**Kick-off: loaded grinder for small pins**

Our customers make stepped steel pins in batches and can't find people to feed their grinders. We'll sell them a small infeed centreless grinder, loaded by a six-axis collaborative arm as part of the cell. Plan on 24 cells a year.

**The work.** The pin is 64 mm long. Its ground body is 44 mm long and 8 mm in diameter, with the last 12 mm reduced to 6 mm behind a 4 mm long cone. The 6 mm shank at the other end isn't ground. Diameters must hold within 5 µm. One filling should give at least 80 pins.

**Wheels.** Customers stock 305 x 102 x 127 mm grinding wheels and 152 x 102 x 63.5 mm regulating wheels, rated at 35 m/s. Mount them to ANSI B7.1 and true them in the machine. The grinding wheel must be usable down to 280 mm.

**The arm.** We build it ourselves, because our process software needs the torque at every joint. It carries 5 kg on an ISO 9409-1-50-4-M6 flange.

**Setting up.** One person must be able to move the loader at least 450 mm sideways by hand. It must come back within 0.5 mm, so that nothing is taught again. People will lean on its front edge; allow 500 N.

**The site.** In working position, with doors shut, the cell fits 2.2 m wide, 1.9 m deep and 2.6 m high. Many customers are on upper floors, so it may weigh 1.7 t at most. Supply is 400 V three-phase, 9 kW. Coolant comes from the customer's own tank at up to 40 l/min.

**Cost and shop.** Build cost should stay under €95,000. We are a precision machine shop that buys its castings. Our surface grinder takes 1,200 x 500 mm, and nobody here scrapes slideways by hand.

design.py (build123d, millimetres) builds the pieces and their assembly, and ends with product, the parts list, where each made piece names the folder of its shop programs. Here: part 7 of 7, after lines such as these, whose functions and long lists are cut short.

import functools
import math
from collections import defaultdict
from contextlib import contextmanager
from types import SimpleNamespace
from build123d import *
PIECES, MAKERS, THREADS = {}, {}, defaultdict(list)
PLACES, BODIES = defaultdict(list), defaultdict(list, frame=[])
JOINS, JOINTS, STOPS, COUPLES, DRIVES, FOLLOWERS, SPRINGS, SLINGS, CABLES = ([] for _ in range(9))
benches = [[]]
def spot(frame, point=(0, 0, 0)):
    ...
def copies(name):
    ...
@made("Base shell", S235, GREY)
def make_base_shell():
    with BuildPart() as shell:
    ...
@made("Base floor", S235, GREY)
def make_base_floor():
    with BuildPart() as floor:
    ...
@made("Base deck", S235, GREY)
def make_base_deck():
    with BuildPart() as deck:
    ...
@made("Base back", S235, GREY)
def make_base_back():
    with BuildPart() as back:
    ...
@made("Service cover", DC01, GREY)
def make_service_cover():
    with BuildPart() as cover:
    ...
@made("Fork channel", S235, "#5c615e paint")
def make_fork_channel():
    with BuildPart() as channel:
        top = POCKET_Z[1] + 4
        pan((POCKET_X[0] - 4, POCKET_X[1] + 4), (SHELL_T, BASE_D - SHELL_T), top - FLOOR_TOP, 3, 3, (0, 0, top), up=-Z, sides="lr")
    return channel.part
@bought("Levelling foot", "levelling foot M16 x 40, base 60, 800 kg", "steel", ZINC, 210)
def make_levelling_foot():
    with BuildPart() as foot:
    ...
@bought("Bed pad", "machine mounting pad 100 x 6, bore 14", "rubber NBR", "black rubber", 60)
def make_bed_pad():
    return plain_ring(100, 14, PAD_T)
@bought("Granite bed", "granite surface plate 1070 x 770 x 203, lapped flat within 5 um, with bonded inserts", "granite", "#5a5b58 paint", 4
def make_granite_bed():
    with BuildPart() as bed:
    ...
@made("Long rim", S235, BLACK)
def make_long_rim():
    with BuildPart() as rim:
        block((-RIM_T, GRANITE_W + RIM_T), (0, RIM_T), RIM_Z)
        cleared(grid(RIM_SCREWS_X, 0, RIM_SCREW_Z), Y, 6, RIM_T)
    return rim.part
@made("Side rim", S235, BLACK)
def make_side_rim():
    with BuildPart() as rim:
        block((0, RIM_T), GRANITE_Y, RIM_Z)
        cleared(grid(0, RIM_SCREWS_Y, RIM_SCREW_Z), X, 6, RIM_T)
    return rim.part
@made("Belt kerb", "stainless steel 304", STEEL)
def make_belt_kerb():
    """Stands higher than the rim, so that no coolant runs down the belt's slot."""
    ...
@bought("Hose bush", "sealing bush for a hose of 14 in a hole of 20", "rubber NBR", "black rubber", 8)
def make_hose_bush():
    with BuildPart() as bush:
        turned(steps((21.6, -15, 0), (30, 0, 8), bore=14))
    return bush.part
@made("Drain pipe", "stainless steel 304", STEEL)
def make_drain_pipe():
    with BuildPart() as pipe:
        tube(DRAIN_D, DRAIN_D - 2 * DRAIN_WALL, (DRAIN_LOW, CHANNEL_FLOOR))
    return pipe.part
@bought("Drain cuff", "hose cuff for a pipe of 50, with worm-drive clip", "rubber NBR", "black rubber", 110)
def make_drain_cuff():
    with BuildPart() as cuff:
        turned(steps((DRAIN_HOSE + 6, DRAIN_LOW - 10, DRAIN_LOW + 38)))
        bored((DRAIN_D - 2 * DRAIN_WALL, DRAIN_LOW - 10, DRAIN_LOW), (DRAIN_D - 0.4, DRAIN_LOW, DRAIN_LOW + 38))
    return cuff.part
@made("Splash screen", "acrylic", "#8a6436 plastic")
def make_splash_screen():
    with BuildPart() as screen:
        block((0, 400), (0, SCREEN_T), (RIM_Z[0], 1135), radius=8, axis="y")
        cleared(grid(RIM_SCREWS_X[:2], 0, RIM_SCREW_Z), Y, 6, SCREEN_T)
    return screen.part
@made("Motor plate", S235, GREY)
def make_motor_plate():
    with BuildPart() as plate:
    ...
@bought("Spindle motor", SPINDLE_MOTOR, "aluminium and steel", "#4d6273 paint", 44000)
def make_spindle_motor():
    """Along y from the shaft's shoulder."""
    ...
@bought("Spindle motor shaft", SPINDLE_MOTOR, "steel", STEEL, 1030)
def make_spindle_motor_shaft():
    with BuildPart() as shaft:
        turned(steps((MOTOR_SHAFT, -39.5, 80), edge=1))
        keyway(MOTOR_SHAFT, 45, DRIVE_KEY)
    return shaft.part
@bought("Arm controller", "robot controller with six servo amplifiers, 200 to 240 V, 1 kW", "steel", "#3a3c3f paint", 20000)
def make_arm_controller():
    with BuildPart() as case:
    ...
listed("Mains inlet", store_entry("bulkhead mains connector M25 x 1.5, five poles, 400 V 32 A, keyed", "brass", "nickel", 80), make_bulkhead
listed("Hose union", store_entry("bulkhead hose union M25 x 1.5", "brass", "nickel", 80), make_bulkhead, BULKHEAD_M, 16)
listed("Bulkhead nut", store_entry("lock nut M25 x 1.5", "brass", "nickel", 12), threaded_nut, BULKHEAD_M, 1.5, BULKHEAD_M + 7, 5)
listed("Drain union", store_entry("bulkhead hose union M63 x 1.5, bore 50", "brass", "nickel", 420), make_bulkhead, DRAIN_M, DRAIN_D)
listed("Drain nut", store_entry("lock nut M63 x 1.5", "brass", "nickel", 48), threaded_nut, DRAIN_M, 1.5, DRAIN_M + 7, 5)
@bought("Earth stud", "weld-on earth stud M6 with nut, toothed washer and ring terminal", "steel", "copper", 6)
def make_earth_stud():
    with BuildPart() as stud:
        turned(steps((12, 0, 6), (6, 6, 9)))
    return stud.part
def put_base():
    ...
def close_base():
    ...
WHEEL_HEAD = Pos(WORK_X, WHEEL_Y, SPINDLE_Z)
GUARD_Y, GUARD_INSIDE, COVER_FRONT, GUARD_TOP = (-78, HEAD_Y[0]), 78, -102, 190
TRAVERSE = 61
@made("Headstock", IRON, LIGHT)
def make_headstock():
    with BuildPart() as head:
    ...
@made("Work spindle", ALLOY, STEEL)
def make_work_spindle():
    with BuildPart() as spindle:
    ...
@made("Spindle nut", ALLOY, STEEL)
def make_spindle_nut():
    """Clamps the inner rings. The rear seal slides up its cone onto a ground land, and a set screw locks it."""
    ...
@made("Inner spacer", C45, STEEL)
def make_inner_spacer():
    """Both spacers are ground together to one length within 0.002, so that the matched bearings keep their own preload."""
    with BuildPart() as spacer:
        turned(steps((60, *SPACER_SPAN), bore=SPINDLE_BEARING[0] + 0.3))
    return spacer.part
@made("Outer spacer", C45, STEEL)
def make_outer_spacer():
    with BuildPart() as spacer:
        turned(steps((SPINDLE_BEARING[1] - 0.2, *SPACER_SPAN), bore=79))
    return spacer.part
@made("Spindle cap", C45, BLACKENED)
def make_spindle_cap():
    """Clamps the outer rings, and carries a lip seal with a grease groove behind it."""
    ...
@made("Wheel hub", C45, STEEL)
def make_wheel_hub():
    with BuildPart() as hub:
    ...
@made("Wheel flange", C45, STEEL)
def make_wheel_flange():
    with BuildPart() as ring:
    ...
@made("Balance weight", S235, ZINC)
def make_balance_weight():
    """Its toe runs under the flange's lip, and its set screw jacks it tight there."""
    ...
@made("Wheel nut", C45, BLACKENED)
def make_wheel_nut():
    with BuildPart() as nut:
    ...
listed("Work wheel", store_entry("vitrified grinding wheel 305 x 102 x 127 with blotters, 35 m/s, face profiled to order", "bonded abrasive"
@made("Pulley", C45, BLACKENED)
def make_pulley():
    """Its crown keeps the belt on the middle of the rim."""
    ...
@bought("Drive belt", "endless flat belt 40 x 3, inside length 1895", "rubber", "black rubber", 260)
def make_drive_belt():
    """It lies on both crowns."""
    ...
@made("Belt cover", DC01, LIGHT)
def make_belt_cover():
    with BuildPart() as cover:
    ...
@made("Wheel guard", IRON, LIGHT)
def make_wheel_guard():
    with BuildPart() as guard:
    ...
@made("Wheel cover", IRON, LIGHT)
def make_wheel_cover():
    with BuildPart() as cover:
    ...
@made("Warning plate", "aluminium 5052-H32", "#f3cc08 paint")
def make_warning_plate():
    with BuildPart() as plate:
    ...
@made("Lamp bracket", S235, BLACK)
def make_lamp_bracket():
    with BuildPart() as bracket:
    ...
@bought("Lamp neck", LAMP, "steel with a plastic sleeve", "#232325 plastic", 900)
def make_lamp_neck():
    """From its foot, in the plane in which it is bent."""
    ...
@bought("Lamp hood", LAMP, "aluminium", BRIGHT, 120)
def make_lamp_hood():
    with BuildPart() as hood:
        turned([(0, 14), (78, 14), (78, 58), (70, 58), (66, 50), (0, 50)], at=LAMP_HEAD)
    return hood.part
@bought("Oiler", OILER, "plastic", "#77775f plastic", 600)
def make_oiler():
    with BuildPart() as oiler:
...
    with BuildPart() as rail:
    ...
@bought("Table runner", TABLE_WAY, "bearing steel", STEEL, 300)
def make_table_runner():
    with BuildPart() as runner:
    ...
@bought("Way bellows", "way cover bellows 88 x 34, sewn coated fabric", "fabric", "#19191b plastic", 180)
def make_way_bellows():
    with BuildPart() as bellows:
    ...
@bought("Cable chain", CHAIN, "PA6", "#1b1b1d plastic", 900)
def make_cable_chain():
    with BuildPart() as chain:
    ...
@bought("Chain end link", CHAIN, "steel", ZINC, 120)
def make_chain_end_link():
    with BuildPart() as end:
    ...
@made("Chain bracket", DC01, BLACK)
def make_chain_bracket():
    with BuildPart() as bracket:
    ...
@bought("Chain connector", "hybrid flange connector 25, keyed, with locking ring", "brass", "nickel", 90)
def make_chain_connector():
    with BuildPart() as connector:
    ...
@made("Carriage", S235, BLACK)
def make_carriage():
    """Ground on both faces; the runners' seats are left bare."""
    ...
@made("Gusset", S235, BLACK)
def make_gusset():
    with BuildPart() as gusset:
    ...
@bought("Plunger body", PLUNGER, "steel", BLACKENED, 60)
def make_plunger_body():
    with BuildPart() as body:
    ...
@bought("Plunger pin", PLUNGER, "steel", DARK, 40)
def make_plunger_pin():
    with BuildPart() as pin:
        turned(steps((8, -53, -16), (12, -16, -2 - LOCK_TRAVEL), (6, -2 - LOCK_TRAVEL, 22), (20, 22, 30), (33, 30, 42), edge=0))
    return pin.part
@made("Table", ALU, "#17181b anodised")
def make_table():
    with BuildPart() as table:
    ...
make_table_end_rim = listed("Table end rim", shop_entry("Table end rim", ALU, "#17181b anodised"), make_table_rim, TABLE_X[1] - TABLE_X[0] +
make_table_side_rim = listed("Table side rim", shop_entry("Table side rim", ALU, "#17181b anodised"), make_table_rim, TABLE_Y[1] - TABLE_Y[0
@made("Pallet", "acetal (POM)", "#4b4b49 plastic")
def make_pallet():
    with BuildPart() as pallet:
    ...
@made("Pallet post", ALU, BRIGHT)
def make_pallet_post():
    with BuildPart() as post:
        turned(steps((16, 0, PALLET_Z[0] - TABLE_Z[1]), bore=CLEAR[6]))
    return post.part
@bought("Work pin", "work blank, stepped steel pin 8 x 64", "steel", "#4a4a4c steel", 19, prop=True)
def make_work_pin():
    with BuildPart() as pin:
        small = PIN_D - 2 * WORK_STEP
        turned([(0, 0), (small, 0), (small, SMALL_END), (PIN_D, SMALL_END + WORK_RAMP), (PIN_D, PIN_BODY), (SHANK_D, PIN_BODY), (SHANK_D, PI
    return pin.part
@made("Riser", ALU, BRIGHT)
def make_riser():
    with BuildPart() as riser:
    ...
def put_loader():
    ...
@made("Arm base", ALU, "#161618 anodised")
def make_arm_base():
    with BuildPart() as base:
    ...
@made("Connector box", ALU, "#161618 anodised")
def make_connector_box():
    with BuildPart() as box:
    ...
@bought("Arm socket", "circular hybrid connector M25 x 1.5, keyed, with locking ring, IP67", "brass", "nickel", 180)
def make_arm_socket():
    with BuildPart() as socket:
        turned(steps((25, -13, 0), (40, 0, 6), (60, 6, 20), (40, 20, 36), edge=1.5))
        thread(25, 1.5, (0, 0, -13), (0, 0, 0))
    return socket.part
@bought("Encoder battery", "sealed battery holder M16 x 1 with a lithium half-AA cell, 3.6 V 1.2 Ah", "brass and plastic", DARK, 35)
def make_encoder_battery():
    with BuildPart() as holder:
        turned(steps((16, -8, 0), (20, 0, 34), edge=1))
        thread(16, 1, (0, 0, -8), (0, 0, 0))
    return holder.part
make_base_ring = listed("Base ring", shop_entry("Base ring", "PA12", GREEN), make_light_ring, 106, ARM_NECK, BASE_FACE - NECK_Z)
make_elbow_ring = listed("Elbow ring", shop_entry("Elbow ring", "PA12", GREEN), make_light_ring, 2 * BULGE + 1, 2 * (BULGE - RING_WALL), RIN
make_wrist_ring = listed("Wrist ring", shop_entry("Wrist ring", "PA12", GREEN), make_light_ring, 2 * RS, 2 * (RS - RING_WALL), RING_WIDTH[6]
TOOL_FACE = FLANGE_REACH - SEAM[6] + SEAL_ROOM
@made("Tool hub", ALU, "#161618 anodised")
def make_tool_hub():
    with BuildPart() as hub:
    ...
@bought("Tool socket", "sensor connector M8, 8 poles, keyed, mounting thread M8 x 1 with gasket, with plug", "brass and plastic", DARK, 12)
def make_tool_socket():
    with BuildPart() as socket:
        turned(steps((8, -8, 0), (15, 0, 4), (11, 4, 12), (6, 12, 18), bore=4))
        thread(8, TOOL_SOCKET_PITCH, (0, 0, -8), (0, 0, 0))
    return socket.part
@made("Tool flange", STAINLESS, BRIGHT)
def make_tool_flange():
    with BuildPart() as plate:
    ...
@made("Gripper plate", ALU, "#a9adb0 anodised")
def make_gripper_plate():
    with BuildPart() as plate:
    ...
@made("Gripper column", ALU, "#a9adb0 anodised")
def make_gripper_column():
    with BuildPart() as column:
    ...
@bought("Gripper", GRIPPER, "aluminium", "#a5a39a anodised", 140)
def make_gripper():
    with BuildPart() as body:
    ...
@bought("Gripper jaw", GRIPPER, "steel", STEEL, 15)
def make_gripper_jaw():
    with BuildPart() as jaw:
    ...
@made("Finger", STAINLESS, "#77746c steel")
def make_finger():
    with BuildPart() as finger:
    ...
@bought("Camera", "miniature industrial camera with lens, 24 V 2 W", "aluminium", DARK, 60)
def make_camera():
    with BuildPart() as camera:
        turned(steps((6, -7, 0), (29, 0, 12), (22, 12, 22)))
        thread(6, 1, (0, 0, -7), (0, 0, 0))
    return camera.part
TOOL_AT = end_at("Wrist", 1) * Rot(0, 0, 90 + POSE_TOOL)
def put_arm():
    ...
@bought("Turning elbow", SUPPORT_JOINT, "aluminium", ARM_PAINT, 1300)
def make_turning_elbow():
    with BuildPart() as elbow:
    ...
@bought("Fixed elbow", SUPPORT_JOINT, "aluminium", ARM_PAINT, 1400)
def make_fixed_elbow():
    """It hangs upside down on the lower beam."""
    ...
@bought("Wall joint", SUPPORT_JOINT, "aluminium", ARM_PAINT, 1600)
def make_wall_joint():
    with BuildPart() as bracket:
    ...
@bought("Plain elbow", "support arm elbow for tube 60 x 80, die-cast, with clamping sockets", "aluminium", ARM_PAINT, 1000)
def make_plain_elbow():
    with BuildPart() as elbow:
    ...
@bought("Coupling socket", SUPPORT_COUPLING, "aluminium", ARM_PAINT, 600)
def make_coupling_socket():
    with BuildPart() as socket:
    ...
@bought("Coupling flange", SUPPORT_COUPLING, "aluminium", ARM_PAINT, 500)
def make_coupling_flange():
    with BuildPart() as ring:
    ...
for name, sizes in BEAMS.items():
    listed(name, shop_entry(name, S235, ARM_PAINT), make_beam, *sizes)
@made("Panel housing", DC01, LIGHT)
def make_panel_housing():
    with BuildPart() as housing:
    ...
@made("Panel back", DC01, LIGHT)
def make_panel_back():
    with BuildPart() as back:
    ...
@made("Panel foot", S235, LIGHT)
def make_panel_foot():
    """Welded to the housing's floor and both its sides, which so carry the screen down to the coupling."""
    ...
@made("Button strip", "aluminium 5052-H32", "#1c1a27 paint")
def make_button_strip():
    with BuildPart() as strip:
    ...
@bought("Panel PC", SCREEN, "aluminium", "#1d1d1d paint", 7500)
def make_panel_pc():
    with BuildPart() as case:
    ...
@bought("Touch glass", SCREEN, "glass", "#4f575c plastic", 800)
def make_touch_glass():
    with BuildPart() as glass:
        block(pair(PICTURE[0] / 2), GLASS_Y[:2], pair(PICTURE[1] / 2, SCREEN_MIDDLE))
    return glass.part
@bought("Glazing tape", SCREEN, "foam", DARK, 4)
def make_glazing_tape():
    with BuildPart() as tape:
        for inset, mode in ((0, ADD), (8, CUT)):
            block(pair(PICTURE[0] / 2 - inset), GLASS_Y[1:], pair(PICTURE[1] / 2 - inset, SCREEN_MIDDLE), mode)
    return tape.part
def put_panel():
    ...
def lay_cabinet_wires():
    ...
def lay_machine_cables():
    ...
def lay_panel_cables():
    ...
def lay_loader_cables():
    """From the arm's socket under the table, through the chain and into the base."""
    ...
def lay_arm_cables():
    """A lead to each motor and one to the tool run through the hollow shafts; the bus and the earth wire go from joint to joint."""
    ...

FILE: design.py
def lay_cables():
    lay_cabinet_wires()
    lay_machine_cables()
    lay_panel_cables()
    lay_loader_cables()
    lay_arm_cables()


# ================================================================ The cell

def build_cell():
    motor = put_base()
    put_wheel_head(motor)
    put_infeed()
    put_dresser("work dresser", WHEEL_HEAD * Pos(0, 0, GUARD_TOP), "frame", 1)
    put_dresser("regulating dresser", REG_HEAD * Pos(0, 0, REG_TOP), "head", -1)
    put_lamp()
    put_cabinet()
    put_loader()
    put_arm()
    put_panel()
    close_base()
    lay_cables()

def parts_list():
    return {name: {**PIECES[name], **({"threads": THREADS[name]} if THREADS[name] else {})} for name in PLACES}


def arm(*angles):
    return {f"J{n}": angle for n, angle in enumerate(angles, 1)}


def wheels(turns, traverse):
    return {"work spindle": 360 * turns, "regulating spindle": 45 * turns, "work dresser traverse": traverse, "regulating dresser traverse": traverse}


OVER_PALLET, AT_PIN = arm(-111, -12.7, 40, 72.8, -45.8, -23.1), arm(-105.64, -20, 47.37, 88.1, -51.7, -40.86)
BEFORE_WHEELS, AT_BLADE = arm(-164.3, -3.9, 37.3, 46.9, -76.1, -99.3), arm(-166.49, -17.39, 22.67, 46.91, -73.99, -100.56)
SWUNG_IN = arm(-135, 15, 50, 50, -65, -60)
other_hand = lambda pose: {**pose, "J6": pose["J6"] + 180}
LOADING, AT_SIZE, DRESSING, GRIP = -2.5, -3.7, 100, 3.7  # the ram's places, and each jaw's way to the work
SHOW = [{"move": {**OVER_PALLET, "infeed": LOADING}, "seconds": 1},
        {"move": AT_PIN, "seconds": 0.4},
        {"move": {"load jaw": GRIP}, "seconds": 0.2},
        {"move": OVER_PALLET, "seconds": 0.4},
        {"move": SWUNG_IN, "seconds": 0.4},
        {"move": BEFORE_WHEELS, "seconds": 0.4},
        {"move": AT_BLADE, "seconds": 0.4},
        {"move": {"load jaw": 0}, "seconds": 0.2},
        {"move": BEFORE_WHEELS, "seconds": 0.4},
        {"move": {**other_hand(BEFORE_WHEELS), "infeed": AT_SIZE, **wheels(4, 0)}, "seconds": 1, "steady": True},
        {"move": {**other_hand(AT_BLADE), "infeed": LOADING}, "seconds": 0.4},
        {"move": {"unload jaw": GRIP}, "seconds": 0.2},
        {"move": other_hand(BEFORE_WHEELS), "seconds": 0.4},
        {"move": {**SWUNG_IN, "infeed": DRESSING, **wheels(8, -TRAVERSE)}, "seconds": 1.1, "steady": True},
        {"move": {"work dresser knob": 720, "regulating dresser knob": 720}, "seconds": 0.5},
        {"move": {**arm(0, 0, 0, 0, 0, 0), **wheels(13, 55)}, "seconds": 1.3, "steady": True}]

if __name__ == "__main__":
    build_cell()
    assembly = Compound(children=[
        *copies("Base floor"),  # Base floor
        *copies("Fork channel"),  # Fork channel
        *copies("Earth stud"),  # Earth stud
        *copies("Base shell"),  # Base shell
        *copies("Weld nut M8"),  # Weld nut M8
        *copies("Base back"),  # Base back
        *copies("Base deck"),  # Base deck
        *copies("Grommet 24x6"),  # Grommet 24x6
        *copies("Base entry"),  # Base entry
        *copies("Floor entry"),  # Floor entry
        *copies("Mains inlet"),  # Mains inlet
        *copies("Hose union"),  # Hose union
        *copies("Bulkhead nut"),  # Bulkhead nut
        *copies("Drain union"),  # Drain union
        *copies("Drain nut"),  # Drain nut
        *copies("Levelling foot"),  # Levelling foot
        *copies("Thin nut M16"),  # Thin nut M16
        *copies("Bed pad"),  # Bed pad
        *copies("Granite bed"),  # Granite bed
        *copies("Cap screw M12x40"),  # Cap screw M12x40
        *copies("Drain pipe"),  # Drain pipe
        *copies("Drain cuff"),  # Drain cuff
        *copies("Jack stud"),  # Jack stud
        *copies("Nut M12"),  # Nut M12
        *copies("Motor plate"),  # Motor plate
        *copies("Spindle motor"),  # Spindle motor
        *copies("Spindle motor shaft"),  # Spindle motor shaft
        *copies("Cap screw M10x30"),  # Cap screw M10x30
        *copies("Arm controller"),  # Arm controller
        *copies("Cap screw M6x12"),  # Cap screw M6x12
        *copies("Side rim"),  # Side rim
        *copies("Button screw M6x25"),  # Button screw M6x25
        *copies("Dowel 16x30"),  # Dowel 16x30
        *copies("Belt kerb"),  # Belt kerb
        *copies("Hose bush"),  # Hose bush
        *copies("Long rim"),  # Long rim
        *copies("Headstock"),  # Headstock
        *copies("Work spindle"),  # Work spindle
        *copies("Bearing 50x90 inner ring"),  # Bearing 50x90 inner ring
        *copies("Bearing 50x90 outer ring"),  # Bearing 50x90 outer ring
        *copies("Inner spacer"),  # Inner spacer
        *copies("Outer spacer"),  # Outer spacer
        *copies("Spindle nut"),  # Spindle nut
        *copies("Set screw M5x8"),  # Set screw M5x8
        *copies("Spindle cap"),  # Spindle cap
        *copies("Cap screw M6x16"),  # Cap screw M6x16
        *copies("Lip seal 70x85"),  # Lip seal 70x85
        *copies("Cap screw M12x50"),  # Cap screw M12x50
        *copies("Key 10x50"),  # Key 10x50
        *copies("Pulley"),  # Pulley
        *copies("Set screw M8x16"),  # Set screw M8x16
        *copies("Drive belt"),  # Drive belt
        *copies("Belt cover"),  # Belt cover
        *copies("Button screw M6x12"),  # Button screw M6x12
        *copies("Wheel guard"),  # Wheel guard
        *copies("Wheel hub"),  # Wheel hub
        *copies("Work wheel"),  # Work wheel
        *copies("Wheel flange"),  # Wheel flange
        *copies("Cap screw M8x50"),  # Cap screw M8x50
        *copies("Balance weight"),  # Balance weight
        *copies("Wheel nut"),  # Wheel nut
        *copies("Wheel cover"),  # Wheel cover
        *copies("Warning plate"),  # Warning plate
        *copies("Coolant nozzle"),  # Coolant nozzle
        *copies("Cap screw M5x12"),  # Cap screw M5x12
        *copies("Coolant valve"),  # Coolant valve
        *copies("Swivel plate"),  # Swivel plate
        *copies("Ram bed"),  # Ram bed
        *copies("Ram"),  # Ram
        *copies("Infeed nut"),  # Infeed nut
        *copies("Infeed screw"),  # Infeed screw
        *copies("Cap screw M6x20"),  # Cap screw M6x20
        *copies("Fixed way"),  # Fixed way
        *copies("Moving way"),  # Moving way
        *copies("Set screw M8x25"),  # Set screw M8x25
        *copies("Cap screw M5x20"),  # Cap screw M5x20
        *copies("Ram plug"),  # Ram plug
        *copies("Way cover"),  # Way cover
        *copies("Button screw M4x8"),  # Button screw M4x8
        *copies("Ram bellows"),  # Ram bellows
        *copies("Glass scale"),  # Glass scale
        *copies("Read head"),  # Read head
        *copies("Cap screw M4x20"),  # Cap screw M4x20
        *copies("Proximity switch"),  # Proximity switch
        *copies("Cap screw M4x22"),  # Cap screw M4x22
        *copies("Earth screw"),  # Earth screw
        *copies("Thrust housing"),  # Thrust housing
        *copies("Cap screw M6x50"),  # Cap screw M6x50
        *copies("Bearing 15x35 inner ring"),  # Bearing 15x35 inner ring
        *copies("Bearing 15x35 outer ring"),  # Bearing 15x35 outer ring
        *copies("Thrust ring"),  # Thrust ring
        *copies("Cap screw M3x10"),  # Cap screw M3x10
        *copies("Lock nut M15"),  # Lock nut M15
        *copies("Infeed servo"),  # Infeed servo
        *copies("Infeed servo shaft"),  # Infeed servo shaft
        *copies("Bellows coupling"),  # Bellows coupling
        *copies("Cap screw M5x16"),  # Cap screw M5x16
        *copies("Hole plug"),  # Hole plug
        *copies("Dowel 16x36"),  # Dowel 16x36
        *copies("Regulating housing"),  # Regulating housing
        *copies("Lip seal 44x62"),  # Lip seal 44x62
        *copies("Regulating hub"),  # Regulating hub
        *copies("Regulating wheel"),  # Regulating wheel
        *copies("Regulating flange"),  # Regulating flange
        *copies("Regulating spindle"),  # Regulating spindle
        *copies("Bearing 35x62 inner ring"),  # Bearing 35x62 inner ring
        *copies("Bearing 35x62 outer ring"),  # Bearing 35x62 outer ring
        *copies("Regulating spacer"),  # Regulating spacer
        *copies("Lock nut M30"),  # Lock nut M30
        *copies("Wave spring"),  # Wave spring
        *copies("Regulating cap"),  # Regulating cap
        *copies("Cap screw M4x12"),  # Cap screw M4x12
        *copies("Grease nipple"),  # Grease nipple
        *copies("Screw plug"),  # Screw plug
        *copies("Head shield"),  # Head shield
        *copies("Button screw M5x10"),  # Button screw M5x10
        *copies("Key 8x25"),  # Key 8x25
        *copies("Regulating drive"),  # Regulating drive
        *copies("Regulating drive output"),  # Regulating drive output
        *copies("Cap screw M6x22"),  # Cap screw M6x22
        *copies("Cap screw M10x45"),  # Cap screw M10x45
        *copies("Set screw M6x20"),  # Set screw M6x20
        *copies("Work rest"),  # Work rest
        *copies("Dowel 8x20"),  # Dowel 8x20
        *copies("Height screw"),  # Height screw
        *copies("Blade"),  # Blade
        *copies("Blade tip"),  # Blade tip
        *copies("Step tip"),  # Step tip
        *copies("End stop post"),  # End stop post
        *copies("Cap screw M6x25"),  # Cap screw M6x25
        *copies("End stop rod"),  # End stop rod
        *copies("Nut M4"),  # Nut M4
        *copies("Guide post"),  # Guide post
        *copies("Nut M8"),  # Nut M8
        *copies("Dial block"),  # Dial block
        *copies("Rest screw"),  # Rest screw
        *copies("Thin nut M8x1"),  # Thin nut M8x1
        *copies("Cap screw M5x25"),  # Cap screw M5x25
        *copies("Way shield"),  # Way shield
        *copies("Swivel clamp"),  # Swivel clamp
        *copies("Set screw M10x50"),  # Set screw M10x50
        *copies("Dresser bracket"),  # Dresser bracket
        *copies("Template"),  # Template
        *copies("Cap screw M4x10"),  # Cap screw M4x10
        *copies("Quill housing"),  # Quill housing
        *copies("Oil elbow"),  # Oil elbow
        *copies("Coolant union"),  # Coolant union
        *copies("Diamond nozzle"),  # Diamond nozzle
        *copies("Chip plate"),  # Chip plate
        *copies("Button screw M8x16"),  # Button screw M8x16
        *copies("Gib"),  # Gib
        *copies("Set screw M5x25"),  # Set screw M5x25
        *copies("Cap screw M4x8"),  # Cap screw M4x8
        *copies("Nut block"),  # Nut block
        *copies("Cap screw M8x80"),  # Cap screw M8x80
        *copies("Motor pillar"),  # Motor pillar
        *copies("Stepper plate"),  # Stepper plate
        *copies("Cap screw M8x25"),  # Cap screw M8x25
        *copies("Stepper"),  # Stepper
        *copies("Traverse screw"),  # Traverse screw
        *copies("Traverse nut"),  # Traverse nut
        *copies("Cap screw M4x14"),  # Cap screw M4x14
        *copies("Screw cover"),  # Screw cover
        *copies("Cap screw M8x30"),  # Cap screw M8x30
        *copies("Diamond bar"),  # Diamond bar
        *copies("Slack nut"),  # Slack nut
        *copies("Set screw M3x3"),  # Set screw M3x3
        *copies("Nut spring"),  # Nut spring
        *copies("Feed nut"),  # Feed nut
        *copies("Diamond"),  # Diamond
        *copies("Set screw M4x4"),  # Set screw M4x4
        *copies("Feed screw"),  # Feed screw
        *copies("Quill"),  # Quill
        *copies("Follower arm"),  # Follower arm
        *copies("Lift lever"),  # Lift lever
        *copies("Stylus"),  # Stylus
        *copies("Thin nut M8"),  # Thin nut M8
        *copies("Knob ring"),  # Knob ring
        *copies("Feed knob"),  # Feed knob
        *copies("Side plunger"),  # Side plunger
        *copies("Home switch"),  # Home switch
        *copies("Quill spring"),  # Quill spring
        *copies("Spring stud"),  # Spring stud
        *copies("Regulating quill housing"),  # Regulating quill housing
        *copies("Dresser skirt"),  # Dresser skirt
        *copies("Button screw M8x35"),  # Button screw M8x35
        *copies("Lamp bracket"),  # Lamp bracket
        *copies("Lamp neck"),  # Lamp neck
        *copies("Lamp hood"),  # Lamp hood
        *copies("Cap screw M8x16"),  # Cap screw M8x16
        *copies("Oiler"),  # Oiler
        *copies("Oiler valve"),  # Oiler valve
        *copies("Cap screw M5x8"),  # Cap screw M5x8
        *copies("Front bracket"),  # Front bracket
        *copies("Cap screw M8x20"),  # Cap screw M8x20
        *copies("Rear bracket"),  # Rear bracket
        *copies("Weld nut M5"),  # Weld nut M5
        *copies("Grommet 40x4"),  # Grommet 40x4
        *copies("Air regulator"),  # Air regulator
        *copies("Cabinet rear"),  # Cabinet rear
        *copies("Cabinet front"),  # Cabinet front
        *copies("Cabinet back"),  # Cabinet back
        *copies("Door jamb"),  # Door jamb
        *copies("Door sill"),  # Door sill
        *copies("Bundle entry"),  # Bundle entry
        *copies("Cabinet entry"),  # Cabinet entry
        *copies("Panel standoff"),  # Panel standoff
        *copies("Mounting panel"),  # Mounting panel
        *copies("Mounting rail"),  # Mounting rail
        *copies("Breaker"),  # Breaker
        *copies("Branch breaker"),  # Branch breaker
        *copies("Contactor"),  # Contactor
        *copies("Power supply"),  # Power supply
        *copies("Safety relay"),  # Safety relay
        *copies("Motion controller"),  # Motion controller
        *copies("Terminal row"),  # Terminal row
        *copies("Button screw M5x8"),  # Button screw M5x8
        *copies("Line filter"),  # Line filter
        *copies("Inverter"),  # Inverter
        *copies("Servo drive"),  # Servo drive
        *copies("Stepper drive"),  # Stepper drive
        *copies("Braking resistor"),  # Braking resistor
        *copies("Filter fan"),  # Filter fan
        *copies("Stop plate"),  # Stop plate
        *copies("Stop button"),  # Stop button
        *copies("Contact block"),  # Contact block
        *copies("Light pole"),  # Light pole
        *copies("Light base"),  # Light base
        *copies("Green lens"),  # Green lens
        *copies("Light collar"),  # Light collar
        *copies("Blue lens"),  # Blue lens
        *copies("Red lens"),  # Red lens
        *copies("Panel nut"),  # Panel nut
        *copies("Cabinet handle"),  # Cabinet handle
        *copies("Cabinet door"),  # Cabinet door
        *copies("Hinge pin"),  # Hinge pin
        *copies("Hinge eye"),  # Hinge eye
        *copies("Lead clamp"),  # Lead clamp
        *copies("Door seal"),  # Door seal
        *copies("Outlet grille"),  # Outlet grille
        *copies("Isolator plate"),  # Isolator plate
        *copies("Isolator handle"),  # Isolator handle
        *copies("Isolator"),  # Isolator
        *copies("Lock barrel"),  # Lock barrel
        *copies("Lock spindle"),  # Lock spindle
        *copies("Lock tongue"),  # Lock tongue
        *copies("Cap screw M5x10"),  # Cap screw M5x10
        *copies("Carrier bar"),  # Carrier bar
        *copies("Carrier"),  # Carrier
        *copies("Cap screw M8x55"),  # Cap screw M8x55
        *copies("Button screw M6x35"),  # Button screw M6x35
        *copies("Dowel 6x14"),  # Dowel 6x14
        *copies("Table rail"),  # Table rail
        *copies("Table runner"),  # Table runner
        *copies("Way hood"),  # Way hood
        *copies("Chain tray"),  # Chain tray
        *copies("Weld nut M4"),  # Weld nut M4
        *copies("Cable chain"),  # Cable chain
        *copies("Chain end link"),  # Chain end link
        *copies("Table stop"),  # Table stop
        *copies("Table buffer"),  # Table buffer
        *copies("Bellows end"),  # Bellows end
        *copies("Way bellows"),  # Way bellows
        *copies("Carriage"),  # Carriage
        *copies("Gusset"),  # Gusset
        *copies("Cap screw M6x30"),  # Cap screw M6x30
        *copies("Chain bracket"),  # Chain bracket
        *copies("Chain connector"),  # Chain connector
        *copies("Cap screw M3x6"),  # Cap screw M3x6
        *copies("Plunger body"),  # Plunger body
        *copies("Plunger pin"),  # Plunger pin
        *copies("Table"),  # Table
        *copies("Table side rim"),  # Table side rim
        *copies("Table end rim"),  # Table end rim
        *copies("Pallet post"),  # Pallet post
        *copies("Pallet"),  # Pallet
        *copies("Cap screw M6x65"),  # Cap screw M6x65
        *copies("Work pin"),  # Work pin
        *copies("Upper arm"),  # Upper arm
        *copies("Large motor carrier"),  # Large motor carrier
        *copies("Bearing 30x42 inner ring"),  # Bearing 30x42 inner ring
        *copies("Bearing 30x42 outer ring"),  # Bearing 30x42 outer ring
        *copies("Large rotor shaft"),  # Large rotor shaft
        *copies("Large stator"),  # Large stator
        *copies("Large rotor"),  # Large rotor
        *copies("Large brake"),  # Large brake
        *copies("Large brake disc"),  # Large brake disc
        *copies("Cap screw M2.5x8"),  # Cap screw M2.5x8
        *copies("Large circular spline"),  # Large circular spline
        *copies("Large wave generator"),  # Large wave generator
        *copies("Large torque sensor"),  # Large torque sensor
        *copies("Cap screw M3x20"),  # Cap screw M3x20
        *copies("Large output ring"),  # Large output ring
        *copies("Large outer ring"),  # Large outer ring
        *copies("Large output shaft"),  # Large output shaft
        *copies("Large flexspline"),  # Large flexspline
        *copies("Cup dowel"),  # Cup dowel
        *copies("Dowel 5x14"),  # Dowel 5x14
        *copies("Bearing 17x23 inner ring"),  # Bearing 17x23 inner ring
        *copies("Bearing 17x23 outer ring"),  # Bearing 17x23 outer ring
        *copies("Encoder ring"),  # Encoder ring
        *copies("Board spacer"),  # Board spacer
        *copies("Joint board"),  # Joint board
        *copies("Cap screw M2.5x12"),  # Cap screw M2.5x12
        *copies("Motor plug"),  # Motor plug
        *copies("Cap screw M3x16"),  # Cap screw M3x16
        *copies("Lip seal 65x100"),  # Lip seal 65x100
        *copies("Medium motor carrier"),  # Medium motor carrier
        *copies("Bearing 25x37 inner ring"),  # Bearing 25x37 inner ring
        *copies("Bearing 25x37 outer ring"),  # Bearing 25x37 outer ring
        *copies("Medium rotor shaft"),  # Medium rotor shaft
        *copies("Medium stator"),  # Medium stator
        *copies("Medium rotor"),  # Medium rotor
        *copies("Medium brake"),  # Medium brake
        *copies("Medium brake disc"),  # Medium brake disc
        *copies("Medium circular spline"),  # Medium circular spline
        *copies("Medium wave generator"),  # Medium wave generator
        *copies("Medium torque sensor"),  # Medium torque sensor
        *copies("Medium output ring"),  # Medium output ring
        *copies("Medium outer ring"),  # Medium outer ring
        *copies("Medium output shaft"),  # Medium output shaft
        *copies("Medium flexspline"),  # Medium flexspline
        *copies("Bearing 15x21 inner ring"),  # Bearing 15x21 inner ring
        *copies("Bearing 15x21 outer ring"),  # Bearing 15x21 outer ring
        *copies("Lip seal 55x90"),  # Lip seal 55x90
        *copies("Shoulder"),  # Shoulder
        *copies("Riser"),  # Riser
        *copies("Dowel 6x16"),  # Dowel 6x16
        *copies("Arm base"),  # Arm base
        *copies("Base ring"),  # Base ring
        *copies("Connector box"),  # Connector box
        *copies("Arm socket"),  # Arm socket
        *copies("Tool socket"),  # Tool socket
        *copies("Encoder battery"),  # Encoder battery
        *copies("Elbow"),  # Elbow
        *copies("Elbow ring"),  # Elbow ring
        *copies("Forearm"),  # Forearm
        *copies("Small motor carrier"),  # Small motor carrier
        *copies("Bearing 20x32 inner ring"),  # Bearing 20x32 inner ring
        *copies("Bearing 20x32 outer ring"),  # Bearing 20x32 outer ring
        *copies("Small rotor shaft"),  # Small rotor shaft
        *copies("Small stator"),  # Small stator
        *copies("Small rotor"),  # Small rotor
        *copies("Small brake"),  # Small brake
        *copies("Small brake disc"),  # Small brake disc
        *copies("Small circular spline"),  # Small circular spline
        *copies("Small wave generator"),  # Small wave generator
        *copies("Small torque sensor"),  # Small torque sensor
        *copies("Small output ring"),  # Small output ring
        *copies("Small outer ring"),  # Small outer ring
        *copies("Small output shaft"),  # Small output shaft
        *copies("Small flexspline"),  # Small flexspline
        *copies("Bearing 12x18 inner ring"),  # Bearing 12x18 inner ring
        *copies("Bearing 12x18 outer ring"),  # Bearing 12x18 outer ring
        *copies("Cap screw M3x14"),  # Cap screw M3x14
        *copies("Lip seal 45x75"),  # Lip seal 45x75
        *copies("Wrist"),  # Wrist
        *copies("Wrist ring"),  # Wrist ring
        *copies("Tool hub"),  # Tool hub
        *copies("Tool flange"),  # Tool flange
        *copies("Shoulder cover"),  # Shoulder cover
        *copies("Cap screw M3x8"),  # Cap screw M3x8
        *copies("Lower arm cover"),  # Lower arm cover
        *copies("Upper arm cover"),  # Upper arm cover
        *copies("Elbow cover"),  # Elbow cover
        *copies("Forearm cover"),  # Forearm cover
        *copies("Wrist cover"),  # Wrist cover
        *copies("Gripper plate"),  # Gripper plate
        *copies("Gripper column"),  # Gripper column
        *copies("Cap screw M6x10"),  # Cap screw M6x10
        *copies("Camera"),  # Camera
        *copies("Gripper"),  # Gripper
        *copies("Gripper jaw"),  # Gripper jaw
        *copies("Finger"),  # Finger
        *copies("Wall joint"),  # Wall joint
        *copies("Turning elbow"),  # Turning elbow
        *copies("Lower beam"),  # Lower beam
        *copies("Set screw M10x12"),  # Set screw M10x12
        *copies("Fixed elbow"),  # Fixed elbow
        *copies("Upper beam"),  # Upper beam
        *copies("Plain elbow"),  # Plain elbow
        *copies("Panel post"),  # Panel post
        *copies("Coupling socket"),  # Coupling socket
        *copies("Coupling flange"),  # Coupling flange
        *copies("Panel housing"),  # Panel housing
        *copies("Panel foot"),  # Panel foot
        *copies("Panel PC"),  # Panel PC
        *copies("Glazing tape"),  # Glazing tape
        *copies("Touch glass"),  # Touch glass
        *copies("Button strip"),  # Button strip
        *copies("Legend plate"),  # Legend plate
        *copies("Reset button"),  # Reset button
        *copies("Retract button"),  # Retract button
        *copies("Data socket"),  # Data socket
        *copies("Panel back"),  # Panel back
        *copies("Service cover"),  # Service cover
        *copies("Button screw M6x10"),  # Button screw M6x10
        *copies("Splash screen"),  # Splash screen
    ])

    product = {
        "name": "Cobot-loaded infeed centerless grinder",
        "yearly": 24,
        "pieces": parts_list(),
        "bodies": dict(BODIES),
        "joins": JOINS,
        "joints": JOINTS,
        "stops": STOPS,
        "couples": COUPLES,
        "followers": FOLLOWERS,
        "springs": SPRINGS,
        "slings": SLINGS,
        "drives": DRIVES,
        "tools": [{"on": "Tool flange-1", "at": spot(TOOL_AT, (0, 0, TOOL_FACE)), "payload_kg": 5}],
        # 400 V 3~ 25 A: mains inlet, isolator, breaker, line filter, two contactors in series, then the inverter (spindle motor, 11 A) with its braking resistor.
        # 400 V 10 A from the contactors through a branch breaker: two servo drives (infeed servo 2.8 A, regulating drive 5 A; encoders in the hybrid cables).
        # 230 V 10 A from the other branch breaker: the 24 V supply and the arm controller.
        # 100 V 15 A inside the arm controller: an amplifier for each of J1 to J6 (3 A, 7 A for a second). Each joint's lead carries the three phases and
        #   24 V for the brake (0.4 A) to an 8.5 A plug, and from there straight to motor and brake.
        # 7 V 1 A from the arm controller, by the bus from board to board: two separate channels on each, with an encoder reader, a torque bridge and a serial line apiece.
        #   The controller compares the two, and stops the arm on a contact or a mismatch.
        # 3.6 V from the battery on the connector box, in the bus: each board's turn counter, so that the joints' angles are known at switch-on.
        # 24 V 20 A through the terminal row: motion controller, safety relay, lamp and filter fan; through the safety relay, two stepper drives (2.8 A each).
        #   The panel PC has its 24 V (2.5 A) and its data from the motion controller, in one cable.
        # 24 V 2 A from the arm controller, by the yellow lead and the tool cable: both grippers and the camera; the table's switch is one of its inputs.
        # Inputs of the motion controller: glass scale, the home switches of ram and dressers, the relay's state; outputs: stack light, oiler valve and the dressers' coolant valve (0.35 A).
        #   The panel PC reads the retract button.
        # Both stop buttons lie in the safety relay's two channels, and the reset button on its monitored input. At once it cuts the stepper drives and the arm's
        #   amplifiers, whose brakes close, and the inverter and servo drives brake to a stop; after 4 s it takes their torque off and drops the contactors.
        # Earth: from the inlet to the base's stud and the terminal row, and from there to cabinet, door and ram bed; each mains motor's cable has its own core,
        #   and in the arm one wire runs from the socket to the base, every drive, the elbow and the tool hub.
        "cables": CABLES,
        "order": benches[0],
        "show": SHOW,
        "spec": {"grams": 1500000,
                 "volts": 400, "watts": 9000,
                 "mates": [["Tool flange-1", "PCD 50"]]},
    }
